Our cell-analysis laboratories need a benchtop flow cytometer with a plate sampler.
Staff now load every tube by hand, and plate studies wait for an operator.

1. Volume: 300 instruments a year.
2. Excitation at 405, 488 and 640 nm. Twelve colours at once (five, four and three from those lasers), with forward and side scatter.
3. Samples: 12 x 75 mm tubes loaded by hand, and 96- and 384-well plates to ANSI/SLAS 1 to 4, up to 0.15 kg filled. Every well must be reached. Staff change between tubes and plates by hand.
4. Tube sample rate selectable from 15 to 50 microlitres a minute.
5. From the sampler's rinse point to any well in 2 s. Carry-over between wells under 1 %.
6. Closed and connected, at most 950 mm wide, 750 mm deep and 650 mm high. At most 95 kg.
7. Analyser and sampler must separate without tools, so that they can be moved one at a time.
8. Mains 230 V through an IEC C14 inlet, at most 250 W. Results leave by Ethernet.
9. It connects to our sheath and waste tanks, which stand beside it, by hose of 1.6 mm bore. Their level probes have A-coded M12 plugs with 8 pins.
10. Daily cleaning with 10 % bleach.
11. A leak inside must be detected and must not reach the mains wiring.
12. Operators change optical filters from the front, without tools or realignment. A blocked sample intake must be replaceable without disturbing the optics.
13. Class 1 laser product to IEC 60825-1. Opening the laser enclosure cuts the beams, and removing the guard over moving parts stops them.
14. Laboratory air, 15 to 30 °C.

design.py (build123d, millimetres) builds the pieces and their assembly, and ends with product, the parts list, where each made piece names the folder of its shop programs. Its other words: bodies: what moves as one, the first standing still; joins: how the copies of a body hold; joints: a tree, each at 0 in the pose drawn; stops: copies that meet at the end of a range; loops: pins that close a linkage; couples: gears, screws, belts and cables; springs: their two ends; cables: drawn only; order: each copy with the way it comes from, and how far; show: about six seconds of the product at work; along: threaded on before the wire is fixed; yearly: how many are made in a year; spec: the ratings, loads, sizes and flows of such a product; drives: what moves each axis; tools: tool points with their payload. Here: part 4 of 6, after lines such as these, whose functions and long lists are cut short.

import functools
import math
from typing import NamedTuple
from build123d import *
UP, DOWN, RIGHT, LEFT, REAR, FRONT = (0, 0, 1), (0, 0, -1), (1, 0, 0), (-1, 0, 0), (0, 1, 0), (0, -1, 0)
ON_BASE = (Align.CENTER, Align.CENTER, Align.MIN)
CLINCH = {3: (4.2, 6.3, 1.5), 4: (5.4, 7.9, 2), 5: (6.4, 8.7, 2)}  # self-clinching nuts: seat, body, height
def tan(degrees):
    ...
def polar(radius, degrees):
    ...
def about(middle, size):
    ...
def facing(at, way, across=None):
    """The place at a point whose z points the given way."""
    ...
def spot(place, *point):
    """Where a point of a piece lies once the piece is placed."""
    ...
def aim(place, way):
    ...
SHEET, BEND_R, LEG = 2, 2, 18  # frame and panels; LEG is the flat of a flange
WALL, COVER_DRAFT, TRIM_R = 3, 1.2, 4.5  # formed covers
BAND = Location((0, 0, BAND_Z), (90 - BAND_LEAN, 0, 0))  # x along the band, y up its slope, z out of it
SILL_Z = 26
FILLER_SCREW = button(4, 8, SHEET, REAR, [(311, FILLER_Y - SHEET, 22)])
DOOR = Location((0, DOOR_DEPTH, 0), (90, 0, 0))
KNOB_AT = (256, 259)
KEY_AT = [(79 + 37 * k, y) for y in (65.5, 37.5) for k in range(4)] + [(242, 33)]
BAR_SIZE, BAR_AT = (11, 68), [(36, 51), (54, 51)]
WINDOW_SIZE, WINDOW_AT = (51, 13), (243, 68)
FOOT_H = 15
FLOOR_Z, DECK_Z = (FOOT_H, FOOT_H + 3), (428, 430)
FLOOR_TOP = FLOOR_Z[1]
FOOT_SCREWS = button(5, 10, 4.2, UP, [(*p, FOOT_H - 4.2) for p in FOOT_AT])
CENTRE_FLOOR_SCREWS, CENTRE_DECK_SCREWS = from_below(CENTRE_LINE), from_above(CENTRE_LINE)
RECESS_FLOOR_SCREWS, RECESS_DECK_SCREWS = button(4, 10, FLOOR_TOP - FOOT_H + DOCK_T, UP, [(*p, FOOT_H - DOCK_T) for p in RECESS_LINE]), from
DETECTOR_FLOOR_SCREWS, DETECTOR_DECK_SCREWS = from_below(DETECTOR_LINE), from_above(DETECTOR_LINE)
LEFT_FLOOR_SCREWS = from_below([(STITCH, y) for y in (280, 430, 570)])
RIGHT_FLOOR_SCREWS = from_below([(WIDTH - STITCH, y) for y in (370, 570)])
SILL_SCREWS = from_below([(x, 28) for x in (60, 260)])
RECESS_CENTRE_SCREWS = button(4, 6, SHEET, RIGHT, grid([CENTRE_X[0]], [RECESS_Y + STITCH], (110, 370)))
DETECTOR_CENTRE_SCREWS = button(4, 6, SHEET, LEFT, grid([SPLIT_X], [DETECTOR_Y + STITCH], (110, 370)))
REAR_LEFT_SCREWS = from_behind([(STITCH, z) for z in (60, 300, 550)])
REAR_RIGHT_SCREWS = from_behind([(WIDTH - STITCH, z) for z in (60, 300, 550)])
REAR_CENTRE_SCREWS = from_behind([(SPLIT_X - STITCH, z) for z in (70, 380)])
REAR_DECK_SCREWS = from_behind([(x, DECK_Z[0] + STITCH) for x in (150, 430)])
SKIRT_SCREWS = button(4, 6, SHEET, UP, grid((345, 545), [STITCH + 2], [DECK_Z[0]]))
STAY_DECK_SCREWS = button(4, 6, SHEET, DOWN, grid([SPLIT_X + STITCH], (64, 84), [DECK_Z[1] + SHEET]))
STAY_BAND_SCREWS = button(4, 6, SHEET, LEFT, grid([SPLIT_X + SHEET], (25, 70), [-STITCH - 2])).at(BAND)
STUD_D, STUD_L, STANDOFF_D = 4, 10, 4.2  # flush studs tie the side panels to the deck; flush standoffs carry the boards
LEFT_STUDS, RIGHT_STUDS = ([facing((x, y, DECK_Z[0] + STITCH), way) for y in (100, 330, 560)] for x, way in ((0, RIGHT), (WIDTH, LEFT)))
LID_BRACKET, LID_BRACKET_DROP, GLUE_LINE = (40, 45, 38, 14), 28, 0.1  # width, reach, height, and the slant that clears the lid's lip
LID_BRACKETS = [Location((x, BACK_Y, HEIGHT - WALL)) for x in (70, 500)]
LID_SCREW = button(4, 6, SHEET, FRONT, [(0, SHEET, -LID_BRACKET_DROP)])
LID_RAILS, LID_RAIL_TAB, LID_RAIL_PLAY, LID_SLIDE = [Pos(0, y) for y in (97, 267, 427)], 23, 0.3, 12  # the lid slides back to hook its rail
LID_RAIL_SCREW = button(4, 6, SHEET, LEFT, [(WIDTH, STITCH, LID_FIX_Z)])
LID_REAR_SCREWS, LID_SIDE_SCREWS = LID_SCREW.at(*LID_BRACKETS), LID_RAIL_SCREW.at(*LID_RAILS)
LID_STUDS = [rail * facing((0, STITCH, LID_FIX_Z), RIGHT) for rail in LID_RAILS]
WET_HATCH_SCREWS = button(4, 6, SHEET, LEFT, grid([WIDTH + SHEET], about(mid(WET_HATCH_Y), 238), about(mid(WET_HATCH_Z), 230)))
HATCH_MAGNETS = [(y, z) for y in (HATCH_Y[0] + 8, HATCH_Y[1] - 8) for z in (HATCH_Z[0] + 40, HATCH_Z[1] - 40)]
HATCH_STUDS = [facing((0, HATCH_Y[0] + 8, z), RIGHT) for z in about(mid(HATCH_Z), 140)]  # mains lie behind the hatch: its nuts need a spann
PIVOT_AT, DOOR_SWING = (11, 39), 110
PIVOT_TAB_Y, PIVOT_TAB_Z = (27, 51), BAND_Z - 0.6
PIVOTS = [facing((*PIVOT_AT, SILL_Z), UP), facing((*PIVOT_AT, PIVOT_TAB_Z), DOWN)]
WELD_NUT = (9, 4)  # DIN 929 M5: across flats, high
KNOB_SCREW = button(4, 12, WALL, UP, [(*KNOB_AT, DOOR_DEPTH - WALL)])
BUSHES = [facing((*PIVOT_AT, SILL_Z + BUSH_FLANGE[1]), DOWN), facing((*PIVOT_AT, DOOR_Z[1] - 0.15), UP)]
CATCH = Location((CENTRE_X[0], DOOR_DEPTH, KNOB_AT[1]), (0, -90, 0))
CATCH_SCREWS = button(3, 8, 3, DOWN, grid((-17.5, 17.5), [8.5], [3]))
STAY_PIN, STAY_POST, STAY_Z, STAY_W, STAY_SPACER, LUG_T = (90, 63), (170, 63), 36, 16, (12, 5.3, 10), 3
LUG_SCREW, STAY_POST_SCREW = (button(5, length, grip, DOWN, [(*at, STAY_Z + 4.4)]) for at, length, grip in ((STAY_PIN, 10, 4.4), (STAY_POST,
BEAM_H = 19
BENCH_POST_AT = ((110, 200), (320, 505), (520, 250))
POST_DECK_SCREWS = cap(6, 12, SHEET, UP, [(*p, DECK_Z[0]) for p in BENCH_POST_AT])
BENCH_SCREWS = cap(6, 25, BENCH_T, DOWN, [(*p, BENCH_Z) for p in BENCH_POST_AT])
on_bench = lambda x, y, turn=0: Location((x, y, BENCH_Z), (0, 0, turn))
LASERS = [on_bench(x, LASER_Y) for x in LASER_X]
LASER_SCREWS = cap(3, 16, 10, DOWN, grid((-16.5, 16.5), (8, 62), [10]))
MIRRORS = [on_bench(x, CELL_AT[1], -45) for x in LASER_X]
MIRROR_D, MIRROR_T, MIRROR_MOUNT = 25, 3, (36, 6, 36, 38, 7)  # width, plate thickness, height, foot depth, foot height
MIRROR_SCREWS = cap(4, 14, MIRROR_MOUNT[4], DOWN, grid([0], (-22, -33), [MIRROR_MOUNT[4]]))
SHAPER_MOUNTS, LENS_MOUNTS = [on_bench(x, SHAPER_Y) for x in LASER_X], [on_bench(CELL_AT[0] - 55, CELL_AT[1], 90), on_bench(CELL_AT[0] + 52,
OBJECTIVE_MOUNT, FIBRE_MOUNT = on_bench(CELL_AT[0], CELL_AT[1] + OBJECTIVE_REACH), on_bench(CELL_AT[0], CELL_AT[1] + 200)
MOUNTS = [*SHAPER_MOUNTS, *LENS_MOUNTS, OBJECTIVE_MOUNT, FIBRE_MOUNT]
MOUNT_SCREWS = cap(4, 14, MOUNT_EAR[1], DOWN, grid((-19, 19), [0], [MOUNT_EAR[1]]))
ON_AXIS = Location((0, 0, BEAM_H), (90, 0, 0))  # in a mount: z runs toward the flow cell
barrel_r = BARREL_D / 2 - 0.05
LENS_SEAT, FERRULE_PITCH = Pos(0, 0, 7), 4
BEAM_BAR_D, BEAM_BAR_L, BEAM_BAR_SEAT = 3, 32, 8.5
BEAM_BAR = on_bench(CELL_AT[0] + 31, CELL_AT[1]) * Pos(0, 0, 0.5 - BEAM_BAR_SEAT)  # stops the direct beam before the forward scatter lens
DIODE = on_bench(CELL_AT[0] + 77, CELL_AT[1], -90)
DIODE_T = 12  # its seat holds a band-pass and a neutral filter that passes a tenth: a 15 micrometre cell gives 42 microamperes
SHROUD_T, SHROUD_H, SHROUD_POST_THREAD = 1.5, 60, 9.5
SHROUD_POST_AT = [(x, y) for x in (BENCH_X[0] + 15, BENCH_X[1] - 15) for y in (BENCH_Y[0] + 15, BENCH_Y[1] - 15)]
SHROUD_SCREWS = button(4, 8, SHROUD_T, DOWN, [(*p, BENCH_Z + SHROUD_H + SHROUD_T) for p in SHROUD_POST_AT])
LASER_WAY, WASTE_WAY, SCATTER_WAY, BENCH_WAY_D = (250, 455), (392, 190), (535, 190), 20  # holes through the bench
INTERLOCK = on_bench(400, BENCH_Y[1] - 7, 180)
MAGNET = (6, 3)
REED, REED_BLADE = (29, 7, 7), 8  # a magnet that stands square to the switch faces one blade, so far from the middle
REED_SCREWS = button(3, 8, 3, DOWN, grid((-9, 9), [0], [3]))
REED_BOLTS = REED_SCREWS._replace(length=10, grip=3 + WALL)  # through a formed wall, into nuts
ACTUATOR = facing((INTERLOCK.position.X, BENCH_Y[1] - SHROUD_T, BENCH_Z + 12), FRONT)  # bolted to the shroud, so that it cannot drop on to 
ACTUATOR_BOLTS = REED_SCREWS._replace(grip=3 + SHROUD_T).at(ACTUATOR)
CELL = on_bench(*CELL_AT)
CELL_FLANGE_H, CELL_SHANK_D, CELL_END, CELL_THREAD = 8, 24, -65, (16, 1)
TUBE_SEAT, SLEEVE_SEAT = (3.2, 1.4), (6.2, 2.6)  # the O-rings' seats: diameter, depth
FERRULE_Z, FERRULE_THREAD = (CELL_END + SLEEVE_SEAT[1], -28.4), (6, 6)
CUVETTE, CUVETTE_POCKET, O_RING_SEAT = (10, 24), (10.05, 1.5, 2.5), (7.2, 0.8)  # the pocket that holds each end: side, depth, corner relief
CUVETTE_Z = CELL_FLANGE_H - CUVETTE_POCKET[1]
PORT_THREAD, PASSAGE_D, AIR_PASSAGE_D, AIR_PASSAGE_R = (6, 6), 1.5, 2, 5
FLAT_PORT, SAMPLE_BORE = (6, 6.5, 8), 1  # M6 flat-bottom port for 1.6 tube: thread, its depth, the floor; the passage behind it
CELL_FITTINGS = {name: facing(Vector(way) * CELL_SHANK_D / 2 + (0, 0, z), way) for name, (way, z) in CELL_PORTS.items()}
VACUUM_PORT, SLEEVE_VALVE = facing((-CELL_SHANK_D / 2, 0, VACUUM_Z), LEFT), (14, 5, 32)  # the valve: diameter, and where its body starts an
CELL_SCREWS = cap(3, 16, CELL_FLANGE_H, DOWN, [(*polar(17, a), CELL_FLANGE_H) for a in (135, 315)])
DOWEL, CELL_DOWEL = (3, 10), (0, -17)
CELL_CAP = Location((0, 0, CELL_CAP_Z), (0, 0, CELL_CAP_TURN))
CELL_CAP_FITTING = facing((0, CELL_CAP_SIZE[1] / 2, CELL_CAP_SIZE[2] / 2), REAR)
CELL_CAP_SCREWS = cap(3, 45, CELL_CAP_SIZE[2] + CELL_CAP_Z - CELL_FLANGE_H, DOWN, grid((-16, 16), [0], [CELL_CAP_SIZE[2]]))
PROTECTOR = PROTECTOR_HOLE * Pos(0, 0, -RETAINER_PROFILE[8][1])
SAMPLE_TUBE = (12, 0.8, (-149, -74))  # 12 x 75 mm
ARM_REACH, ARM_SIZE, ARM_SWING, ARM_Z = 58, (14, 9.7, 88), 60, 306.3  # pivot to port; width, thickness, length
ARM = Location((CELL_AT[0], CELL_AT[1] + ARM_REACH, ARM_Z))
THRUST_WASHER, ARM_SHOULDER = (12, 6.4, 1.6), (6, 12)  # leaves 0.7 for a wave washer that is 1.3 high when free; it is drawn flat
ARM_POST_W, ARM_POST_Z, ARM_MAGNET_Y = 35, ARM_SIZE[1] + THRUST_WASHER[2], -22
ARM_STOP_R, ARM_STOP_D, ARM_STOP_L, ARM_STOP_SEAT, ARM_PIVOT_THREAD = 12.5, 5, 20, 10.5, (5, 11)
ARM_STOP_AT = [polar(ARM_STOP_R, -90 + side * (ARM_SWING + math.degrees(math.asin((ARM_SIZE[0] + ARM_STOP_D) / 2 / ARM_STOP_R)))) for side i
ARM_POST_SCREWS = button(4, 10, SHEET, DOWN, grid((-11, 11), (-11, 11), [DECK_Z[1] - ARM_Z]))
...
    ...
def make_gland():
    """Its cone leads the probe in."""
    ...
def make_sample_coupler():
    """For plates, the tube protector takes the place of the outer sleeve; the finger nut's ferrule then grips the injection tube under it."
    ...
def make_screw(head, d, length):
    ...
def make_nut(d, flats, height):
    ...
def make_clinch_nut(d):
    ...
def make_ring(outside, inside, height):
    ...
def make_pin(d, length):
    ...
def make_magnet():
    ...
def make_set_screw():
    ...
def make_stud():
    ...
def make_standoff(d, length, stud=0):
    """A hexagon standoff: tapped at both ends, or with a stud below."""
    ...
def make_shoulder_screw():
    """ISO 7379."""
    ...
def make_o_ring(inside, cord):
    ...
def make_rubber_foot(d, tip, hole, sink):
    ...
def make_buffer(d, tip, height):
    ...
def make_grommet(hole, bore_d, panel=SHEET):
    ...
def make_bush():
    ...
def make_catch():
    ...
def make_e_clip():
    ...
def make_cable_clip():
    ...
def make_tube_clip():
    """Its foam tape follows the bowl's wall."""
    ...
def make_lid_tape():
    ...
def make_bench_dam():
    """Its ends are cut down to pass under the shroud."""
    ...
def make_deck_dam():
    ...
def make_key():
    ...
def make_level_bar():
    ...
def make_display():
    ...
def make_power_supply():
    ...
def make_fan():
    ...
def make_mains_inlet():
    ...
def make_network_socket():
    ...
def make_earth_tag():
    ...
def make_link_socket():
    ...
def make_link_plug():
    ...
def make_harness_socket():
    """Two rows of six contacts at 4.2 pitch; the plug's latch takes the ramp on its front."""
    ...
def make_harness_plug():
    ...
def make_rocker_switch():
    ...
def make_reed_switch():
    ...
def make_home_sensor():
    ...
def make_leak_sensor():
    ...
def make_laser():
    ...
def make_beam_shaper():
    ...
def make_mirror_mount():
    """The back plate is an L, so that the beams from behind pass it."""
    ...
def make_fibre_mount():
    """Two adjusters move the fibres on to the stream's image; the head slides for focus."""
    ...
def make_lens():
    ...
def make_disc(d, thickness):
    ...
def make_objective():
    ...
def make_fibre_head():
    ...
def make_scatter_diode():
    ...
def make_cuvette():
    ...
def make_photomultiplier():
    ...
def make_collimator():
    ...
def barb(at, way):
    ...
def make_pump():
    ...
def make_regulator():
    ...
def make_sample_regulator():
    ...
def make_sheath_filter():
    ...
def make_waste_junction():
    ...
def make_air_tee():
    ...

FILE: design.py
def make_solenoid_valve():
    with BuildPart() as valve:
        plate(patch((-9.5, 9.5), (-17, 17), 2), "z", (0, 5))
        rod((0, 0, 0), UP, 18, VALVE_H)
        for y in (-VALVE_PORT, VALVE_PORT):
            drill((0, y, 0), UP, PASSAGE_D, 4)
        clearance(VALVE_SCREWS)
    return valve.part


def make_sleeve_valve():
    """Its nose seals on the floor of an M6 flat-bottom port."""
    (d, depth, floor), (body, start, end), passage = FLAT_PORT, SLEEVE_VALVE, SAMPLE_BORE / 2
    with BuildPart() as valve:
        turned([(passage, -floor), (2.3, -floor), (2.3, 0.3 - depth), (d / 2, 1 - depth), (d / 2, start), (body / 2, start, 1), (body / 2, end, 1), (passage, end)])
        hexagon(8, (1, start))
        drill((0, 0, 0), UP, SAMPLE_BORE, start)
        barb((0, 0, end), UP)
    return valve.part


def make_fitting():
    with BuildPart() as fitting:
        hexagon(8, (0, FITTING_L - BARB_L))
        rod((0, 0, 0), DOWN, PORT_THREAD[0], PORT_THREAD[1] - 1)
        barb((0, 0, FITTING_L - BARB_L), UP)
        drill((0, 0, -PORT_THREAD[1]), UP, BARB_BORE, FITTING_L)
    return fitting.part


def make_flangeless_fitting(head_d, head_l):
    """The nut with its ferrule."""
    d, depth, floor = FLAT_PORT
    return turned_piece([(0.8, -floor), (2.3, -floor), (2.3, 0.3 - depth), (d / 2, 1 - depth), (d / 2, 1), (head_d / 2, 1), (head_d / 2, head_l, 0.6), (0.8, head_l)])


def make_coupling():
    inner, outer = COUPLING_REACH
    with BuildPart() as coupling:
        turned([(BARB_BORE / 2, inner), (BARB_D / 2, inner), (BARB_D / 2, inner + BARB_L), (COUPLING_THREAD / 2, inner + BARB_L), (COUPLING_THREAD / 2, 0), (8.5, 0), (8.5, 13, 1),
                (6, 13), (6, 15), (7, 15), (7, 21), (3.5, outer - BARB_L), (BARB_D / 2, outer - BARB_L), (BARB_D / 2, outer), (BARB_BORE / 2, outer)])
        block((5, 11), (-4, 4), (6, 12))  # thumb latch
    return coupling.part


def make_tube_seal():
    return turned_piece([(4.35, -82), (4.9, -82), (5.3, -80), (5.3, -76), (4.35, -76)])


def make_sample_tube():
    d, wall, (low, high) = SAMPLE_TUBE
    with BuildPart() as vial:
        for size, mode in ((d, Mode.ADD), (d - 2 * wall, Mode.SUBTRACT)):
            rod((0, 0, low + d / 2), UP, size, high - low - d / 2, mode)
            with Locations((0, 0, low + d / 2)):
                Sphere(size / 2, arc_size2=0, align=None, mode=mode)
    return vial.part


def make_microplate():
    length, width, height = MICROPLATE
    with BuildPart() as wells:
        plate(patch(about(0, length), about(0, width), 3.18), "z", (0, 2.4))
        plate(patch(about(0, length - 3), about(0, width - 3), 2), "z", (0, height))
        with Locations((0, 0, height - 11)), GridLocations(WELL_PITCH, WELL_PITCH, 12, 8):
            Cylinder(WELL_D / 2, 11, align=ON_BASE, mode=Mode.SUBTRACT)
    return wells.part


def make_syringe_drive():
    length, width, height = SYRINGE_PUMP_SIZE
    slot = (PLUNGER_Z - 6 - SYRINGE_STROKE, PLUNGER_Z + 6)
    with BuildPart() as drive:
        block((0, length), about(0, width), (0, height))
        block((0, 14), (-4, 4), slot, Mode.SUBTRACT)
        rod((10, 0, slot[0]), UP, 4, slot[1] - slot[0])
        drill((0, 0, VALVE_Z), RIGHT, 20.2, 21)
        tapped(SYRINGE_PUMP_SCREWS, VALVE_BLOCK_SCREWS, through=7)
    return drive.part


def make_syringe_carriage():
    with BuildPart() as carriage:
        block((0, 13.9), (-3.95, 3.95), about(PLUNGER_Z, 12))
        drill((10, 0, 0), UP, 4.05, VALVE_Z)
        tapped(PLUNGER_SCREW, through=6)
    return carriage.part


def valve_plug(play, mode):
    rod((-19, 0, VALVE_Z), RIGHT, 8 + play, 19 + play / 2, mode)
    rod((-4 - play / 2, 0, VALVE_Z), RIGHT, 10 + play, 2 + play, mode)


def make_valve_block():
    with BuildPart() as valve:
        plate(patch((-19, 19), about(VALVE_Z, 24), 2), "x", (-3, 0))
        plate(patch((-11, 11), about(VALVE_Z, 24), 2), "x", (-18, 0))
        rod((0, 0, VALVE_Z), RIGHT, 20, 20)
        for port in VALVE_PORTS:
            rod(port.position, aim(port, DOWN), 9, FLAT_PORT[2])
            flat_port(port, 15)
        valve_plug(0.06, Mode.SUBTRACT)
        drill((SYRINGE_X, 0, VALVE_Z), DOWN, PASSAGE_D, 12)
        drill((SYRINGE_X, 0, VALVE_Z - 12), UP, 6, 5.5)
        clearance(VALVE_BLOCK_SCREWS)
    return valve.part


def make_valve_plug():
    """Its elbow joins the syringe to the rear port at 0 and to the front port at -90; at 90 it joins the top port to the rear one, past the syringe."""
    with BuildPart() as plug:
        valve_plug(0, Mode.ADD)
        drill((SYRINGE_X, 0, VALVE_Z - 5), UP, PASSAGE_D, 5 + PASSAGE_D / 2 + 0.1)
        drill((SYRINGE_X, 0, VALVE_Z), REAR, PASSAGE_D, 5)
        block((-19, -18.4), (-0.5, 0.5), about(VALVE_Z, 8), Mode.SUBTRACT)
    return plug.part


def make_syringe_barrel():
    seat = VALVE_Z - 12
    with BuildPart() as barrel:
        rod((SYRINGE_X, 0, PLUNGER_Z + 8), UP, 8, seat - PLUNGER_Z - 8)
        rod((SYRINGE_X, 0, seat), UP, 6, 5)
        drill((SYRINGE_X, 0, seat - 2), DOWN, 4.6, seat)  # 500 microlitres in a stroke
        drill((SYRINGE_X, 0, seat - 2), UP, PASSAGE_D, 7)
    return barrel.part


def make_syringe_plunger():
    with BuildPart() as plunger:
        block((-15, 0), (-3.9, 3.9), about(PLUNGER_Z, 10))
        rod((SYRINGE_X, 0, PLUNGER_Z + 5), UP, 3, 35)
        rod((SYRINGE_X, 0, VALVE_Z - 15), DOWN, 4.55, 5)
        clearance(PLUNGER_SCREW)
    return plunger.part


# ================================================================ bought: motors, lead screws and rails
def stepper(size, length, shaft, pitch, thread, depth):
    with BuildPart() as case:
        block(about(0, size), about(0, size), (-length, 0))
        chamfer(case.edges().filter_by(Axis.Z), size / 12)
        rod((0, 0, 0), UP, MOTOR_PILOT, 2)
        drill((0, 0, 2), DOWN, shaft + 0.05, length - 4)
        drill((0, 0, 0.05 - ROTOR_END), DOWN, ROTOR_SHARE * size + 0.4, length - 2 * ROTOR_END + 0.1)
        bore([Pos(*at, -depth) for at in corners(pitch / 2, pitch / 2)], thread, depth)
    return case.part


def make_stage_motor():
    return stepper(MOTOR_SIZE, MOTOR_L, SCREW_D, MOTOR_PITCH, 3, 4.5)


def make_lift_motor():
    return stepper(LIFT_MOTOR_SIZE, LIFT_MOTOR_L, LIFT_SCREW_D, LIFT_MOTOR_PITCH, 2.5, 2.5)


def rotor(size, length, shaft):
    """The end of a lead screw that lies in its motor."""
    return [(0, 6 - length), (shaft / 2, 6 - length), (shaft / 2, ROTOR_END - length), (ROTOR_SHARE * size / 2, ROTOR_END - length), (ROTOR_SHARE * size / 2, -ROTOR_END), (shaft / 2, -ROTOR_END)]


def make_lead_screw(stage):
    end = stage.screw_length
    return turned_piece([*rotor(MOTOR_SIZE, MOTOR_L, SCREW_D), (SCREW_D / 2, end - 6), (JOURNAL_D / 2, end - 6), (JOURNAL_D / 2, end - 0.4), (JOURNAL_D / 2 - 0.4, end), (0, end)])


def make_lift_screw():
    return turned_piece([*rotor(LIFT_MOTOR_SIZE, LIFT_MOTOR_L, LIFT_SCREW_D), (LIFT_SCREW_D / 2, LIFT_SCREW_L - 0.5), (LIFT_SCREW_D / 2 - 0.5, LIFT_SCREW_L), (0, LIFT_SCREW_L)])


def lead_nut(shaft, d, length, rim, pitch, thread):
    with BuildPart() as nut:
        turned([(shaft / 2 + 0.03, -rim[1]), (rim[0] / 2, -rim[1]), (rim[0] / 2, 0), (d / 2, 0), (d / 2, length - 0.5), (d / 2 - 0.5, length), (shaft / 2 + 0.03, length)])
        bore([Pos(x, 0, -rim[1]) for x in about(0, pitch)], thread, rim[1])
    return nut.part


def make_stage_nut():
    return lead_nut(SCREW_D, NUT_D, NUT_L, NUT_FLANGE, NUT_PITCH, 2.5)


def make_lift_nut():
    return lead_nut(LIFT_SCREW_D, LIFT_NUT_D, LIFT_NUT_L, LIFT_NUT_FLANGE, LIFT_NUT_PITCH, 2)


def rail_section(guide, play=0):
    wide, narrow, top = guide.width / 2 + play, guide.waist / 2 + play, guide.height + play
    half = [(wide, 0), (wide, 0.55 * top), (narrow, 0.62 * top), (narrow, 0.75 * top), (wide, 0.82 * top), (wide, top)]
    return outline(half + [(-y, z) for y, z in reversed(half)])


def make_rail(guide, length):
    hole, sink, depth = guide.hole
    with BuildPart() as rail:
        plate(rail_section(guide), "x", about(0, length))
        bore([Pos(x) for x in rail_holes(guide, length)], hole, guide.height)
        bore([Pos(x, 0, guide.height - depth) for x in rail_holes(guide, length)], sink, depth)
    return rail.part


def make_carriage(guide):
    (length, width, low, top), (along, across, thread, depth) = guide.carriage, guide.taps
    with BuildPart() as carriage:
        block(about(0, length), about(0, width), (low, top))
        plate(rail_section(guide, 0.03), "x", about(0, length), Mode.SUBTRACT)
        bore([Pos(*at, top - depth) for at in corners(along / 2, across / 2)], thread, depth)
    return carriage.part


# ================================================================ where the copies stand
def in_sampler(*places):
    return [SAMPLER * place for place in places]


def placed(piece, places):
    return [place * piece for place in places]


PUMPS, SLIDERS = in_sampler(*SYRINGE_PUMPS), in_sampler(*[stage.slider for stage in STAGES])
FRAMES, END_BLOCKS = in_sampler(*[stage.frame for stage in STAGES]), in_sampler(*[stage.end_block for stage in STAGES])
ON_LIFT = SAMPLER * LIFT
HOLDERS = MIRROR_HOLDERS + FILTER_HOLDERS
COUPLINGS = [TANK_COUPLINGS["air"], TANK_COUPLINGS["sheath"], HOST_SHEATH, SAMPLER * SAMPLER_SHEATH]
WASTE_COUPLINGS = [TANK_COUPLINGS["waste"], HOST_WASTE, SAMPLER * SAMPLER_WASTE]
COUPLING_NUTS = [place * Pos(0, 0, -panel - 2) for place, panel in zip(COUPLINGS + WASTE_COUPLINGS, (SHEET, SHEET, SHEET, WALL, SHEET, SHEET, WALL))]
SOCKETS = [HOST_SOCKET, SAMPLER * SAMPLER_SOCKET, *LEVEL_SOCKETS]
HOOD_MAGNET = on_rear_wall(HOOD_SENSOR.position.X - REED_BLADE, HOOD_MAGNET_Z) * facing((0, 0, -WALL - GLUE_LINE), DOWN)
FITTINGS = ([CELL * place for place in CELL_FITTINGS.values()] + [CELL * CELL_CAP * CELL_CAP_FITTING]
            + [FLUIDICS * MANIFOLD * place for place in MANIFOLD_FITTINGS] + in_sampler(PORT * PORT_FITTINGS[1], SYRINGE_PUMPS[0] * VALVE_PORTS[2]))
FERRULE_FITTINGS = in_sampler(*[SYRINGE_PUMPS[0] * port for port in VALVE_PORTS[:2]], *[SYRINGE_PUMPS[1] * port for port in VALVE_PORTS],
                              PORT * PORT_FITTINGS[0], COUPLER * COUPLER_FITTING, PROBE * PROBE_FITTING)
GLAND = SAMPLER * PORT * PORT_GLAND

MAGNETS = [*[facing((SHEET, y, z), RIGHT) for y, z in HATCH_MAGNETS], ARM * Pos(0, ARM_MAGNET_Y, ARM_SIZE[1] - MAGNET[1]), *in_sampler(HOOD_MAGNET, LIFT * LIFT_MAGNET)]
SET_SCREWS = [*[mount * Pos(0, 0, BEAM_H + barrel_r + 6) for mount in MOUNTS], SAMPLER * PORT_POST * PORT_LOCK * Pos(0, 0, 6 + PORT_PROFILE[2][0] - PORT_POST_D / 2)]
STUD_NUTS = [place * Pos(0, 0, rise) for places, rise in ((LEFT_STUDS + RIGHT_STUDS, 2 * SHEET), (EARTH_SEATS, 1.3), (HATCH_STUDS, 2 * SHEET)) for place in places]
REEDS = [INTERLOCK, ARM * ARM_SENSOR, *in_sampler(HOOD_SENSOR, LIFT * LIFT_SENSOR)]
BUFFERS = [place for frame, end in zip(FRAMES, END_BLOCKS) for place in (frame * facing((BRACKET_T, 0, BUFFER_Z), LEFT), end * facing((0, 0, BUFFER_Z), RIGHT))]

SCREWS = {
    "feet": FOOT_SCREWS, "sill": SILL_SCREWS, "centre wall": CENTRE_FLOOR_SCREWS, "detector wall": DETECTOR_FLOOR_SCREWS, "detector side": DETECTOR_CENTRE_SCREWS,
    "recess wall": RECESS_FLOOR_SCREWS, "recess side": RECESS_CENTRE_SCREWS, "supplies": SUPPLY_SCREWS.at(*SUPPLIES), "catch": CATCH_SCREWS.at(CATCH),
    "fluid units": PUMP_SCREWS.at(*FOOTED).at(FLUIDICS), "valves": VALVE_SCREWS.at(*VALVES).at(FLUIDICS * MANIFOLD), "manifold": MANIFOLD_SCREWS.at(FLUIDICS * MANIFOLD),
    "fluidics": FLUIDICS_SCREWS.at(FLUIDICS), "main board": MAIN_BOARD.screws.at(MAIN_BOARD_AT), "cards": CARD.screws.at(*CARDS),
    **{f"{name} {k}": screws for name, sets in (("cluster", CLUSTER_SCREWS), ("cluster cover", COVER_SCREWS)) for k, screws in enumerate(sets)},
    "deck centre": CENTRE_DECK_SCREWS, "deck recess": RECESS_DECK_SCREWS, "deck detector": DETECTOR_DECK_SCREWS, "bench posts": POST_DECK_SCREWS,
    "arm sensor": REED_SCREWS.at(REEDS[1]), "arm post": ARM_POST_SCREWS.at(ARM), "stay": STAY_DECK_SCREWS, "skirt": SKIRT_SCREWS,
    "cell": CELL_SCREWS.at(CELL), "cell cap": CELL_CAP_SCREWS.at(CELL * CELL_CAP), "lasers": LASER_SCREWS.at(*LASERS), "mirrors": MIRROR_SCREWS.at(*MIRRORS),
    "mounts": MOUNT_SCREWS.at(*MOUNTS, DIODE), "interlock": REED_SCREWS.at(INTERLOCK), "actuator": ACTUATOR_BOLTS, "bench": BENCH_SCREWS, "shroud": SHROUD_SCREWS,
    "keypad": KEY_BOARD.screws.at(KEY_BOARD_AT), "left panel": LEFT_FLOOR_SCREWS, "band": STAY_BAND_SCREWS, "right panel": RIGHT_FLOOR_SCREWS, "service cover": WET_HATCH_SCREWS,
    "fans": FAN_SCREWS.at(*FANS), "inlet": INLET_SCREWS.at(INLET), "rear left": REAR_LEFT_SCREWS, "rear right": REAR_RIGHT_SCREWS, "rear centre": REAR_CENTRE_SCREWS,
    "rear deck": REAR_DECK_SCREWS, "lid rear": LID_REAR_SCREWS, "lid side": LID_SIDE_SCREWS, "knob": KNOB_SCREW.at(DOOR), "lug": LUG_SCREW, "stay post": STAY_POST_SCREW,
    "stand feet": STAND_FOOT_SCREWS, "tray": TRAY_SCREWS, "dock": DOCK_SCREWS, "sample regulator": PUMP_SCREWS.at(SAMPLE_REGULATOR), "docking": DOCKING_SCREW.at(SAMPLER),
    "sampler feet": SAMPLER_FOOT_SCREWS.at(SAMPLER), "housing posts": HOUSING_POST_SCREWS.at(SAMPLER), "stage posts": STAGE_POST_SCREWS.at(SAMPLER),
    "port post": PORT_POST_SCREW.at(SAMPLER), "waste pump": PUMP_SCREWS.at(SAMPLER * WASTE_PUMP), "splash cover": SPLASH_SCREWS.at(SAMPLER),
    "syringe drives": SYRINGE_PUMP_SCREWS.at(*PUMPS), "stage": STAGE_SCREWS.at(SAMPLER), "housing": HOUSING_SCREWS.at(SAMPLER), "hood sensor": REED_BOLTS.at(REEDS[2]),
    "pegs": PEG_SCREW.at(*in_sampler(*PEGS)), "motion board": MOTION_BOARD.screws.at(SAMPLER * MOTION_BOARD_AT), "harness": HARNESS_SCREWS.at(SAMPLER * HARNESS),
    **{f"{name} {k}": screws.at(pump) for k, pump in enumerate(PUMPS) for name, screws in (("valve", VALVE_BLOCK_SCREWS), ("plunger", PLUNGER_SCREW))},
    **{f"{name} {k}": screws.at(SAMPLER) for k, stage in enumerate(STAGES) for name, screws in (
        ("rail", stage.rail_screws), ("sensor", SENSOR_SCREWS.at(stage.sensor)), ("motor", MOTOR_SCREWS.at(stage.frame)),
        ("nut", NUT_SCREWS.at(stage.slider)), ("slider", SLIDER_SCREWS.at(stage.slider)), ("bed", stage.bed_screws))},
    "saddle": LOAD_SCREWS.at(SLIDERS[0]), "nest": LOAD_SCREWS.at(SLIDERS[1]), "column": COLUMN_SCREWS.at(SLIDERS[2]),
    "lift rail": LIFT_RAIL_SCREWS.at(ON_LIFT), "lift sensor": REED_SCREWS.at(REEDS[3]), "lift motor": LIFT_MOTOR_SCREWS.at(ON_LIFT),
    "shelf": SHELF_SCREWS.at(ON_LIFT), "lift nut": LIFT_NUT_SCREWS.at(ON_LIFT), "probe arm": PROBE_ARM_SCREWS.at(ON_LIFT)}

CLINCHED = {  # the screws that go into nuts pressed in each sheet
    "Floor-1": [FOOT_SCREWS], "Stay lug-1": [LUG_SCREW], **{f"Lid bracket-{k + 1}": [LID_SCREW.at(place)] for k, place in enumerate(LID_BRACKETS)},
    **{f"Lid rail-{k + 1}": [LID_RAIL_SCREW.at(place)] for k, place in enumerate(LID_RAILS)},
    **{f"{piece}-1": [SCREWS[name] for name in names] for piece, names in {
        "Centre wall": ("centre wall", "deck centre", "rear centre", "catch"), "Recess wall": ("recess wall", "deck recess", "recess side"),
        "Detector wall": ("detector wall", "deck detector", "detector side", "cluster 0", "cluster 1", "cluster 2"), "Deck": ("stay", "rear deck", "sample regulator"), "Skirt": ("skirt",),
        "Left panel": ("left panel", "rear left", "band"), "Right panel": ("right panel", "rear right", "service cover"), "Rear panel": ("inlet",),
        "Stand": ("stand feet", "tray", "docking"), "Fluidics plate": ("fluid units", "manifold")}.items()}}
THICKER = {"Floor-1": FLOOR_TOP - FOOT_H, "Stay lug-1": LUG_T}
CLINCH_NUTS = {d: [(host, facing(Vector(point) + Vector(way) * (s.grip + THICKER.get(host, SHEET)), way)) for host, sets in CLINCHED.items() for s in sets if s.d == d for point, way in s.seats]
               for d in CLINCH}


def clinch_nuts(d):
    return placed(make_clinch_nut(d), [place for _, place in CLINCH_NUTS[d]])


def screws(head, d, length):
    return placed(make_screw(head, d, length), [facing(point, -Vector(way)) for s in SCREWS.values() if s[:3] == (head, d, length) for point, way in s.seats])


if __name__ == "__main__":
    assembly = Compound(children=[
        Location() * make_floor(),  # Floor-1
        Location() * make_sill(),  # Sill-1
        Location() * make_filler(),  # Filler-1
        facing(FILLER_SCREW.seats[0][0], FRONT) * make_screw(*FILLER_SCREW[:3]),  # Filler screw-1
        Location() * make_centre_wall(),  # Centre wall-1
        Location() * make_detector_wall(),  # Detector wall-1
        Location() * make_recess_wall(),  # Recess wall-1
        Location() * make_deck(),  # Deck-1
        Location() * make_deck_dam(),  # Deck dam-1
        Location() * make_left_panel(),  # Left panel-1
        Location() * make_right_panel(),  # Right panel-1
        Location() * make_service_cover(),  # Service cover-1
        Location() * make_rear_panel(),  # Rear panel-1
        Location() * make_skirt(),  # Skirt-1
        Location() * make_band_stay(),  # Band stay-1
        Location() * make_lid(),  # Lid-1
        *placed(make_lid_bracket(), LID_BRACKETS),  # Lid bracket
        *placed(make_lid_rail(), LID_RAILS),  # Lid rail
        *placed(make_lid_tape(), LID_RAILS),  # Lid tape
        Location() * make_hatch(),  # Hatch-1
        Location() * make_hatch_frame(),  # Hatch frame-1
        Location() * make_air_filter(),  # Air filter-1
        *placed(make_rubber_foot(30, 25, 5.3, 11), [Pos(*point[:2], FOOT_H) for point, _ in FOOT_SCREWS.seats + STAND_FOOT_SCREWS.seats]),  # Foot
        *placed(make_grommet(WAY_D, WAY_BORE), [FIBRE_WAY, DRY_WAY, WET_WAY, CENTRE_WAY, SENSOR_WAY]),  # Grommet
        ARM_LEAD * make_grommet(LEAD_WAY_D, LEAD_WAY_BORE),  # Small grommet-1
        *placed(make_stud(), LEFT_STUDS + RIGHT_STUDS + EARTH_STUDS + HATCH_STUDS + LID_STUDS),  # Stud
        *placed(make_nut(4, 7, 3.2), STUD_NUTS),  # Nut M4
        *clinch_nuts(3),  # Clinch nut M3
        *clinch_nuts(4),  # Clinch nut M4
        *clinch_nuts(5),  # Clinch nut M5
        *placed(make_magnet(), MAGNETS),  # Magnet
        *placed(make_reed_switch(), REEDS),  # Reed switch

        DOOR * make_door(),  # Door-1
        DOOR * make_door_liner(),  # Door liner-1
        facing((KNOB_AT[0], 0, KNOB_AT[1]), FRONT) * make_knob(),  # Knob-1
        *placed(make_bush(), BUSHES),  # Pivot bush
        *placed(make_pivot_pin(), PIVOTS),  # Pivot pin
        *placed(make_nut(5, 8, 4.7), [facing((*PIVOT_AT, FOOT_H), DOWN), facing((*PIVOT_AT, PIVOT_TAB_Z + SHEET + WELD_NUT[1]), UP)]),  # Nut M5
        Pos(*PIVOT_AT, PIVOT_TAB_Z + SHEET) * make_nut(5, *WELD_NUT),  # Weld nut-1
        CATCH * make_catch(),  # Door catch-1
        Location() * make_stay_lug(),  # Stay lug-1
        Pos(*STAY_PIN, STAY_Z + 0.1) * make_door_stay(),  # Door stay-1
        *placed(make_stay_bush(), [Pos(*at, STAY_Z) for at in (STAY_PIN, STAY_POST)]),  # Stay bush
        Pos(*STAY_POST, SILL_Z) * make_ring(*STAY_SPACER),  # Stay spacer-1

        Location() * make_keypad_plate(),  # Keypad plate-1
        KEY_BOARD_AT * make_keypad_board(),  # Keypad board-1
        *placed(make_key(), [BAND * Pos(*at, -KEY_BOARD_BACK) for at in KEY_AT]),  # Key
        *placed(make_level_bar(), [BAND * Pos(*at, -KEY_BOARD_BACK) for at in BAR_AT]),  # Level bar
        BAND * Pos(*WINDOW_AT, -KEY_BOARD_BACK) * make_display(),  # Display-1
        *placed(make_ring(STANDOFF_D, 3, KEY_BOARD_BACK), KEY_STANDOFFS),  # Keypad standoff

        *placed(make_bench_post(), [Pos(*at, DECK_Z[1]) for at in BENCH_POST_AT]),  # Bench post
        Location() * make_optical_bench(),  # Optical bench-1
        Location() * make_bench_dam(),  # Bench dam-1
        LASERS[0] * make_laser(),  # Red laser-1
        LASERS[1] * make_laser(),  # Blue laser-1
        LASERS[2] * make_laser(),  # Violet laser-1
        *placed(make_barrel_mount(), MOUNTS[:-1]),  # Barrel mount
        FIBRE_MOUNT * make_fibre_mount(),  # Fibre mount-1
        *placed(make_set_screw(), SET_SCREWS),  # Set screw
        *placed(make_beam_shaper(), [mount * ON_AXIS for mount in SHAPER_MOUNTS]),  # Beam shaper
        *placed(make_lens_barrel(), [mount * ON_AXIS for mount in LENS_MOUNTS]),  # Lens barrel
        *placed(make_lens(), [mount * ON_AXIS * LENS_SEAT for mount in LENS_MOUNTS]),  # Lens
        *placed(make_mirror_mount(), MIRRORS),  # Mirror mount
        *placed(make_disc(MIRROR_D, MIRROR_T), [mount * ON_AXIS for mount in MIRRORS]),  # Steering mirror
        OBJECTIVE_MOUNT * ON_AXIS * make_objective(),  # Collection lens-1
        FIBRE_MOUNT * ON_AXIS * make_fibre_head(),  # Fibre head-1
        BEAM_BAR * make_pin(BEAM_BAR_D, BEAM_BAR_L),  # Beam bar-1
        DIODE * make_scatter_diode(),  # Scatter diode-1
        DIODE * ON_AXIS * Pos(0, 0, DIODE_T / 2 - FILTER_T) * make_disc(FILTER_D, FILTER_T),  # Scatter filter-1
        DIODE * ON_AXIS * Pos(0, 0, DIODE_T / 2 - 2 * FILTER_T) * make_disc(FILTER_D, FILTER_T),  # Neutral filter-1
        *placed(make_standoff(4, SHROUD_H, 8), [on_bench(*at) for at in SHROUD_POST_AT]),  # Shroud standoff
        Location() * make_shroud(),  # Shroud-1
        ACTUATOR * make_reed_switch(),  # Reed actuator-1

        CELL * make_flow_cell_body(),  # Flow cell body-1
        *placed(make_pin(*DOWEL), [CELL * Pos(*CELL_DOWEL, -DOWEL[1] / 2), *[SLIDERS[2] * dowel for dowel in LOAD_DOWELS]]),  # Dowel pin
        CELL * Pos(0, 0, CUVETTE_Z) * make_cuvette(),  # Cuvette-1
        CELL * CELL_CAP * make_flow_cell_cap(),  # Flow cell cap-1
        *placed(make_o_ring(5, 1), [CELL * Pos(0, 0, z) for z in (CUVETTE_Z - 0.4, CUVETTE_Z + CUVETTE[1] + 0.4)]),  # Cuvette O-ring
        CELL * Pos(0, 0, FERRULE_Z[1] + TUBE_SEAT[1] / 2) * make_o_ring(1.5, 1),  # Tube O-ring-1
        CELL * Pos(0, 0, CELL_END + SLEEVE_SEAT[1] / 2) * make_o_ring(3, 2),  # Sleeve O-ring-1
        CELL * VACUUM_PORT * make_sleeve_valve(),  # Sleeve valve-1
        CELL * Pos(0, 0, CELL_END - 0.4) * make_o_ring(12, 1),  # Retainer O-ring-1
        CELL * make_ferrule(),  # Ferrule-1
        CELL * make_injection_tube(),  # Injection tube-1
        CELL * make_outer_sleeve(),  # Outer sleeve-1
        *placed(make_retainer(), [CELL, PROTECTOR]),  # Retainer
        PROTECTOR * make_tube_protector(),  # Tube protector-1
        CELL * make_tube_seal(),  # Tube seal-1
        CELL * make_sample_tube(),  # Sample tube-1
        ARM * make_arm_post(),  # Arm post-1
        *placed(make_pin(ARM_STOP_D, ARM_STOP_L), [ARM * Pos(*at, ARM_POST_Z - ARM_STOP_L / 2) for at in ARM_STOP_AT]),  # Arm stop
        ARM * make_tube_arm(),  # Tube arm-1
        ARM * Pos(0, -ARM_REACH, ARM_SIZE[1]) * make_tube_rest(),  # Tube rest-1
        ARM * facing((0, 0, ARM_POST_Z), DOWN) * make_shoulder_screw(),  # Arm pivot-1
        ARM * Pos(0, 0, ARM_SIZE[1]) * make_ring(*THRUST_WASHER),  # Thrust washer-1
        ARM * Pos(0, 0, -0.5) * make_ring(*THRUST_WASHER[:2], 0.5),  # Wave washer-1

        *placed(make_long_cluster_block(), CLUSTERS[:2]),  # Long cluster block
        CLUSTERS[2] * make_short_cluster_block(),  # Short cluster block-1
        *placed(make_long_cluster_cover(), CLUSTERS[:2]),  # Long cluster cover
        CLUSTERS[2] * make_short_cluster_cover(),  # Short cluster cover-1
        *placed(make_filter_holder(), HOLDERS),  # Filter holder
        *placed(make_holder_pad(), [holder * Pos(0, 0, -HOLDER_T / 2 - PAD_T) for holder in HOLDERS]),  # Holder pad
        *placed(make_disc(FILTER_D, FILTER_T), [holder * Pos(0, 0, -FILTER_T / 2) for holder in MIRROR_HOLDERS]),  # Long-pass mirror
        *placed(make_disc(FILTER_D, FILTER_T), [holder * Pos(0, 0, -FILTER_T / 2) for holder in FILTER_HOLDERS]),  # Band-pass filter
        *placed(make_photomultiplier(), PMTS),  # Photomultiplier
        *placed(make_collimator(), COLLIMATORS),  # Collimator

        *placed(make_acquisition_card(), CARDS),  # Acquisition card
        MAIN_BOARD_AT * make_main_board(),  # Main board-1
        *placed(make_ring(STANDOFF_D, 3, BOARD_RISE + SHEET), CARD_STANDOFFS + MAIN_STANDOFFS),  # Board standoff
        SUPPLIES[0] * make_power_supply(),  # Supply 24 V-1
        SUPPLIES[1] * make_power_supply(),  # Supply 12 V-1
        *placed(make_fan(), FANS),  # Fan
        INLET * make_mains_inlet(),  # Mains inlet-1
        *placed(make_ring(8, 4.3, 0.5), EARTH_SEATS),  # Toothed washer
        *placed(make_earth_tag(), [seat * Pos(0, 0, 0.5) for seat in EARTH_SEATS]),  # Earth tag
        NETWORK * make_network_socket(),  # Network socket-1
        *placed(make_link_socket(), SOCKETS),  # Link socket
        *placed(make_nut(SOCKET_THREAD, 19, 2.5), [place * Pos(0, 0, -panel - 2.5) for place, panel in zip(SOCKETS, (SHEET, WALL, SHEET, SHEET))]),  # Socket nut
        *placed(make_link_plug(), SOCKETS[:2]),  # Link plug

        *placed(make_ring(FLUIDICS_POST_D, 4, FLUIDICS_RISE + FLOOR_TOP - FOOT_H), FLUIDICS_POSTS),  # Fluidics standoff
        PAN * make_drip_pan(),  # Drip pan-1
        *placed(make_buffer(*PAN_FOOT), PAN_FEET),  # Pan foot
        *placed(make_grommet(*PAN_GROMMET, WALL), [PAN * facing((*at, 0), DOWN) for at in PAN_CONES]),  # Pan grommet
        *placed(make_ring(*PAN_SPACER), [Pos(*tuple(post.position)[:2], FLOOR_TOP + FLUIDICS_RISE) for post in FLUIDICS_POSTS]),  # Pan spacer
        LEAK_SENSOR * make_leak_sensor(),  # Leak sensor-1
        FLUIDICS * make_fluidics_plate(),  # Fluidics plate-1
        FLUIDICS * AIR_PUMP * make_pump(),  # Air pump-1
        FLUIDICS * DRIP_PUMP * make_pump(),  # Drip pump-1
        SAMPLER * WASTE_PUMP * make_pump(),  # Waste pump-1
        FLUIDICS * REGULATOR * make_regulator(),  # Pressure regulator-1
        SAMPLE_REGULATOR * make_sample_regulator(),  # Sample regulator-1
        FLUIDICS * FILTER * make_sheath_filter(),  # Sheath filter-1
        FLUIDICS * WASTE_CROSS * make_waste_junction(),  # Waste junction-1
        FLUIDICS * AIR_TEE * make_air_tee(),  # Air tee-1
        FLUIDICS * MANIFOLD * make_valve_manifold(),  # Valve manifold-1
        *placed(make_solenoid_valve(), [FLUIDICS * MANIFOLD * place for place in VALVES]),  # Solenoid valve
        *placed(make_fitting(), FITTINGS),  # Fitting
        *placed(make_flangeless_fitting(*FERRULE_HEAD), FERRULE_FITTINGS),  # Ferrule fitting
        *placed(make_coupling(), COUPLINGS),  # Coupling
        *placed(make_coupling(), WASTE_COUPLINGS),  # Waste coupling
        *placed(make_nut(COUPLING_THREAD, 12, 2), COUPLING_NUTS),  # Coupling nut

        Location() * make_dock_plate(),  # Dock plate-1
        *placed(make_dock_cone(), [Pos(*at, FOOT_H) for at in DOCK_AT]),  # Dock cone
        Location() * make_stand(),  # Stand-1
        Location() * make_plinth(),  # Plinth-1
        Location() * make_outrigger_cover(),  # Outrigger cover-1
        Location() * make_tray(),  # Tray-1
        DOCKING_SEAT * make_ring(*DOCKING_SPACER),  # Docking spacer-1

        SAMPLER * make_base_plate(),  # Base plate-1
        *placed(make_rubber_foot(SAMPLER_FOOT_D, 17, 4.3, 9), in_sampler(*[Pos(*at, BASE_Z[0]) for at in SAMPLER_FOOT_AT])),  # Sampler foot
        *placed(make_housing_post(), in_sampler(*[Pos(*at, BASE_Z[1]) for at in HOUSING_POST_AT])),  # Housing post
        SAMPLER * make_sampler_housing(),  # Sampler housing-1
        *placed(make_nut(3, 5.5, 2.4), [facing(Vector(point) + Vector(way) * SCREWS[name].grip, way) for name in ("hood sensor", "actuator") for point, way in SCREWS[name].seats]),  # Nut M3
        SAMPLER * make_hood(),  # Hood-1
        SAMPLER * make_cowl(),  # Cowl-1
        *placed(make_hood_lug(), in_sampler(*HOOD_LUGS)),  # Hood lug
        SAMPLER * SYRINGE_GUARD * make_syringe_guard(),  # Syringe guard-1
        *placed(make_hood_peg(), in_sampler(*PEGS)),  # Hood peg
        SAMPLER * TUBE_CLIP * make_tube_clip(),  # Tube clip-1
        SAMPLER * SAMPLER_SWITCH * make_rocker_switch(),  # Sampler switch-1
        SAMPLER * COUPLER * make_sample_coupler(),  # Sample coupler-1
        SAMPLER * COUPLER * COUPLER_NUT * make_flangeless_fitting(*FINGER_HEAD),  # Finger nut-1
        SAMPLER * MOTION_BOARD_AT * make_motion_board(),  # Motion board-1
        *placed(make_standoff(3, BOARD_RISE, 6), in_sampler(*MOTION_STANDOFFS)),  # Motion standoff
        *placed(make_standoff(3, HARNESS_RISE, 6), in_sampler(*HARNESS_POSTS)),  # Harness standoff
        SAMPLER * HARNESS * make_harness_socket(),  # Harness socket-1
        SAMPLER * HARNESS * make_harness_plug(),  # Harness plug-1
        SAMPLER * make_splash_cover(),  # Splash cover-1
        *placed(make_cable_clip(), in_sampler(*CLIPS)),  # Cable clip
        *placed(make_syringe_drive(), PUMPS),  # Syringe drive
        *placed(make_syringe_carriage(), PUMPS),  # Syringe carriage
        *placed(make_valve_block(), PUMPS),  # Pump valve
        *placed(make_valve_plug(), PUMPS),  # Valve plug
        *placed(make_syringe_barrel(), PUMPS),  # Syringe barrel
        *placed(make_syringe_plunger(), PUMPS),  # Syringe plunger
        SAMPLER * PORT_POST * make_port_post(),  # Port post-1
        SAMPLER * PORT * make_wash_port(),  # Wash port-1
        GLAND * make_gland(),  # Gland-1
        GLAND * Pos(0, 0, -GLAND_L - GLAND_SEAT[1] / 2) * make_o_ring(1.5, 1),  # Gland O-ring-1

        *placed(make_standoff(4, STAGE_RISE), in_sampler(*[Pos(*at, BASE_Z[1]) for at in STAGE_POST_AT])),  # Stage standoff
        SAMPLER * make_stage_deck(),  # Stage deck-1
        *placed(make_motor_bracket(), FRAMES),  # Motor bracket
        *placed(make_end_block(), END_BLOCKS),  # End block
        *placed(make_ring(BEARING[1], 7.4, BEARING[2]), [end * ON_SCREW for end in END_BLOCKS]),  # Bearing outer ring
        *placed(make_ring(6.9, BEARING[0], BEARING[2]), [end * ON_SCREW for end in END_BLOCKS]),  # Bearing inner ring
        *placed(make_buffer(8, 6.7, BUFFER_H), BUFFERS),  # Buffer
        *placed(make_slider(), SLIDERS),  # Slider
        *placed(make_pin(FLAG_D, FLAG_L), [slider * FLAG for slider in SLIDERS]),  # Home flag
        *placed(make_home_sensor(), in_sampler(*[stage.sensor for stage in STAGES])),  # Home sensor
        FRAMES[0] * ON_SCREW * make_stage_motor(),  # Plate X motor-1
        FRAMES[0] * ON_SCREW * make_lead_screw(PLATE_X_STAGE),  # Plate X screw-1
        SLIDERS[0] * Pos(-SLIDER_L / 2) * ON_SCREW * make_stage_nut(),  # Plate X nut-1
        SAMPLER * PLATE_X_STAGE.rail * make_rail(RAIL_12, PLATE_X_STAGE.rail_length),  # Plate X rail-1
        SLIDERS[0] * Pos(0, RAIL_Y) * make_carriage(RAIL_12),  # Plate X carriage-1
        FRAMES[1] * make_saddle(),  # Saddle-1
        FRAMES[1] * ON_SCREW * make_stage_motor(),  # Plate Y motor-1
        FRAMES[1] * ON_SCREW * make_lead_screw(PLATE_Y_STAGE),  # Plate Y screw-1
        SLIDERS[1] * Pos(-SLIDER_L / 2) * ON_SCREW * make_stage_nut(),  # Plate Y nut-1
        SAMPLER * PLATE_Y_STAGE.rail * make_rail(RAIL_12, PLATE_Y_STAGE.rail_length),  # Plate Y rail-1
        SLIDERS[1] * Pos(0, RAIL_Y) * make_carriage(RAIL_12),  # Plate Y carriage-1
        SAMPLER * NEST * make_plate_nest(),  # Plate nest-1
        SAMPLER * NEST * Pos(0, 0, NEST_FLOOR) * make_microplate(),  # Microplate-1
        FRAMES[2] * ON_SCREW * make_stage_motor(),  # Probe Y motor-1
        FRAMES[2] * ON_SCREW * make_lead_screw(PROBE_Y_STAGE),  # Probe Y screw-1
        SLIDERS[2] * Pos(-SLIDER_L / 2) * ON_SCREW * make_stage_nut(),  # Probe Y nut-1
        SAMPLER * PROBE_Y_STAGE.rail * make_rail(RAIL_12, PROBE_Y_STAGE.rail_length),  # Probe Y rail-1
        SLIDERS[2] * Pos(0, RAIL_Y) * make_carriage(RAIL_12),  # Probe Y carriage-1
        ON_LIFT * make_probe_column(),  # Probe column-1
        ON_LIFT * make_motor_shelf(),  # Motor shelf-1
        ON_LIFT * LIFT_STOP * make_pin(3, 16),  # Lift stop-1
        ON_LIFT * Pos(0, 0, SHELF_SPAN[0]) * make_lift_motor(),  # Probe Z motor-1
        ON_LIFT * Pos(0, 0, SHELF_SPAN[0]) * make_lift_screw(),  # Probe Z screw-1
        ON_LIFT * Pos(0, 0, ROOT_Z[0]) * make_lift_nut(),  # Probe Z nut-1
        ON_LIFT * LIFT_RAIL * make_rail(RAIL_7, LIFT_RAIL_L),  # Probe Z rail-1
        ON_LIFT * LIFT_RAIL * Pos(LIFT_TRAVEL / 2) * make_carriage(RAIL_7),  # Probe Z carriage-1
        ON_LIFT * make_probe_arm(),  # Probe arm-1
        SAMPLER * PROBE * make_probe_nut(),  # Probe nut-1
        SAMPLER * PROBE * make_probe(),  # Probe-1
        SAMPLER * PROBE * Pos(0, 0, E_CLIP_Z) * make_probe_spring(),  # Probe spring-1
        SAMPLER * PROBE * Pos(0, 0, E_CLIP_Z - E_CLIP[2]) * make_e_clip(),  # Probe clip-1

        *screws("Button", 3, 5),  # Button screw M3x5
        *screws("Button", 3, 6),  # Button screw M3x6
        *screws("Button", 3, 8),  # Button screw M3x8
        *screws("Button", 3, 10),  # Button screw M3x10
        *screws("Button", 4, 6),  # Button screw M4x6
        *screws("Button", 4, 8),  # Button screw M4x8
        *screws("Button", 4, 10),  # Button screw M4x10
        *screws("Button", 4, 12),  # Button screw M4x12
        *screws("Button", 4, 14),  # Button screw M4x14
        *screws("Button", 4, 25),  # Button screw M4x25
        *screws("Button", 4, 30),  # Button screw M4x30
        *screws("Button", 4, 40),  # Button screw M4x40
        *screws("Button", 5, 10),  # Button screw M5x10
        *screws("Button", 5, 20),  # Button screw M5x20
        *screws("Cap", 2, 6),  # Cap screw M2x6
        *screws("Cap", 2, 14),  # Cap screw M2x14
        *screws("Cap", 2, 25),  # Cap screw M2x25
        *screws("Cap", 2.5, 8),  # Cap screw M2.5x8
        *screws("Cap", 2.5, 10),  # Cap screw M2.5x10
        *screws("Cap", 2.5, 30),  # Cap screw M2.5x30
        *screws("Cap", 3, 8),  # Cap screw M3x8
        *screws("Cap", 3, 12),  # Cap screw M3x12
        *screws("Cap", 3, 16),  # Cap screw M3x16
        *screws("Cap", 3, 20),  # Cap screw M3x20
        *screws("Cap", 3, 45),  # Cap screw M3x45
        *screws("Cap", 4, 14),  # Cap screw M4x14
        *screws("Cap", 5, 16),  # Cap screw M5x16
        *screws("Cap", 6, 12),  # Cap screw M6x12
        *screws("Cap", 6, 25),  # Cap screw M6x25
    ])

_ = None  # in a route: as at the point before
CLEAR_TUBE, WASTE_TUBE, WIRE, SIGNAL, FIBRE = "#dfe3df plastic", "#b4651e plastic", "black rubber", "grey rubber", "#e8c51c plastic"
POLES = ((-0.4, WIRE), (0.4, "red rubber"))


def tidy(values):
    return [round(v, 4) + 0.0 for v in values]


def run(body, bend, points, place=Location()):
    """Points along a route, two at each of its corners, so that it turns on the bend radius."""
    corners_, last = [], (0, 0, 0)
    for point in points:
        last = [before if v is None else v for v, before in zip(point, last)]
        corners_.append(Vector(spot(place, *last)))
    legs = [b - a for a, b in zip(corners_, corners_[1:])]
    ways = [leg.normalized() for leg in legs]
    room = [0] + [bend * tan(u.get_angle(v) / 2) for u, v in zip(ways, ways[1:])] + [0]
    marks = []
    for start, leg, way, after, before in zip(corners_, legs, ways, room, room[1:]):
        share = min(1, leg.length / (after + before + 1e-9))
        steps = [after * share] + [leg.length - before] * (leg.length - before - after > 0.5)
        marks += [[body, tidy(start + way * step), tidy(way)] for step in steps]
    return marks


def lead(d, finish, *points, bend=None, place=Location()):
    return {"d": d, "finish": finish, "through": run("frame", bend or 4 * d, points, place)}


def pair(*points, place=Location(), bend=10):
    """The two wires of a switch, coil or motor, side by side."""
    return [lead(1.2, colour, *points, bend=bend, place=Pos(side, side, side) * place) for side, colour in POLES]


def hop(start, end, height):
    """Up from one barb and down on to another."""
    return lead(3, CLEAR_TUBE, start, (_, _, height), (*end[:2], _), end)


def barbs(place, points):
    return [spot(place * Pos(*at), 0, 0, BARB_L) for at in points]


def lane(way, k, count):
    """One of several places side by side in a cable way."""
    return spot(way, *polar(5.5, 360 * k / count), 0)


def over_plate(height):
    return FLUIDICS.position.Z + height


def wet_lines():
    air, drip, junction, capsule = (barbs(FLUIDICS * place, points) for place, points in ((AIR_PUMP, PUMP_BARBS), (DRIP_PUMP, PUMP_BARBS), (WASTE_CROSS, CROSS_BARBS), (FILTER, FILTER_BARBS)))
    tee, sheath_air = barbs(FLUIDICS * AIR_TEE, TEE_BARBS), barbs(FLUIDICS * REGULATOR, REGULATOR_BARBS)
    reference, air_in, air_out = (spot(SAMPLE_REGULATOR * Pos(*at), 0, BARB_L, 0) for at in SAMPLE_REGULATOR_BARBS)
    tips = [spot(place, 0, 0, FITTING_L) for place in FITTINGS]
    (cell_sheath, cell_reference, cell_air, cell_waste), inlets, outlets = tips[:4], tips[4:8], tips[8:12]
    cell_vacuum = spot(CELL * VACUUM_PORT, 0, 0, SLEEVE_VALVE[2] + BARB_L)
    tank = {name: spot(place, 0, 0, COUPLING_REACH[0]) for name, place in TANK_COUPLINGS.items()}
    way = [lane(WET_WAY, k, 5)[:2] for k in range(5)]
    into_valve = lambda k, height: [(inlets[k][0], inlets[k][1] + 18, height), (_, _, inlets[k][2]), inlets[k]]
    from_valve = lambda k, height: [outlets[k], (_, outlets[k][1] - 20, _), (_, _, height)]
    tube_ = lambda *points, finish=CLEAR_TUBE: lead(3, finish, *points)
    return [
        hop(air[1], tee[0], over_plate(71)), hop(tee[1], sheath_air[0], over_plate(89)), hop(drip[1], junction[1], over_plate(67)),
        hop(capsule[3], junction[4], over_plate(116)),  # the filter's bleed
        tube_(sheath_air[1], (_, _, tank["air"][2]), (tank["air"][0], 550, _), tank["air"]),
        tube_(tee[2], (_, _, over_plate(55)), *into_valve(0, over_plate(55))),
        tube_(*from_valve(0, 330), (*way[4], 390), (_, _, 446), (490, 185, _), (_, 115, air_in[2]), (air_in[0], 88, _), air_in),
        tube_(air_out, (_, 82, _), (510, 96, 445), (_, cell_air[1], cell_air[2]), cell_air), tube_(reference, cell_reference),
        tube_(tank["sheath"], (_, 560, _), (capsule[0][0], 548, over_plate(133)), (_, capsule[0][1], _), capsule[0]),
        *[tube_(capsule[k], (_, _, over_plate(height)), *into_valve(k, over_plate(height))) for k, height in ((1, 123), (2, 116))],
        tube_(*from_valve(1, 330), (*way[0], 390), (_, _, cell_sheath[2]), (cell_sheath[0], 200, _), cell_sheath),
        tube_(*from_valve(2, over_plate(51)), (HOST_SHEATH.position.X, _, 290), (_, _, HOST_SHEATH.position.Z), spot(HOST_SHEATH, 0, 0, COUPLING_REACH[0])),
        tube_(cell_vacuum, (384, _, _), (*way[3], 446), (_, _, 380), (*drip[0][:2], 300), drip[0], finish=WASTE_TUBE),
        tube_(cell_waste, (*WASTE_WAY, _), (_, _, 451), (*way[2], _), (_, _, 370), *into_valve(3, 290), finish=WASTE_TUBE),
        tube_(*from_valve(3, over_plate(81)), (*junction[0][:2], _), junction[0], finish=WASTE_TUBE),
        tube_(spot(HOST_WASTE, 0, 0, COUPLING_REACH[0]), (_, _, 457), (500, 220, _), (*way[1], _), (_, _, 395), (*junction[2][:2], 300), junction[2], finish=WASTE_TUBE),
        tube_(junction[3], (_, _, tank["waste"][2]), (tank["waste"][0], 565, _), tank["waste"], finish=WASTE_TUBE),
        lead(4, "#6b4a22 plastic", spot(SAMPLER * SAMPLER_WASTE, 0, 0, COUPLING_REACH[1]), (_, _, 215), (472, 125, 280), (505, 85, 305), (HOST_WASTE.position.X, HOST_WASTE.position.Y, 370),
             spot(HOST_WASTE, 0, 0, COUPLING_REACH[1]), bend=70),
        lead(4, "#8d9092 plastic", spot(SAMPLER * SAMPLER_SHEATH, 0, 0, COUPLING_REACH[1]), (_, _, 210), (445, 205, 260), (HOST_SHEATH.position.X, 225, HOST_SHEATH.position.Z),
             spot(HOST_SHEATH, 0, 0, COUPLING_REACH[1]), bend=35)]
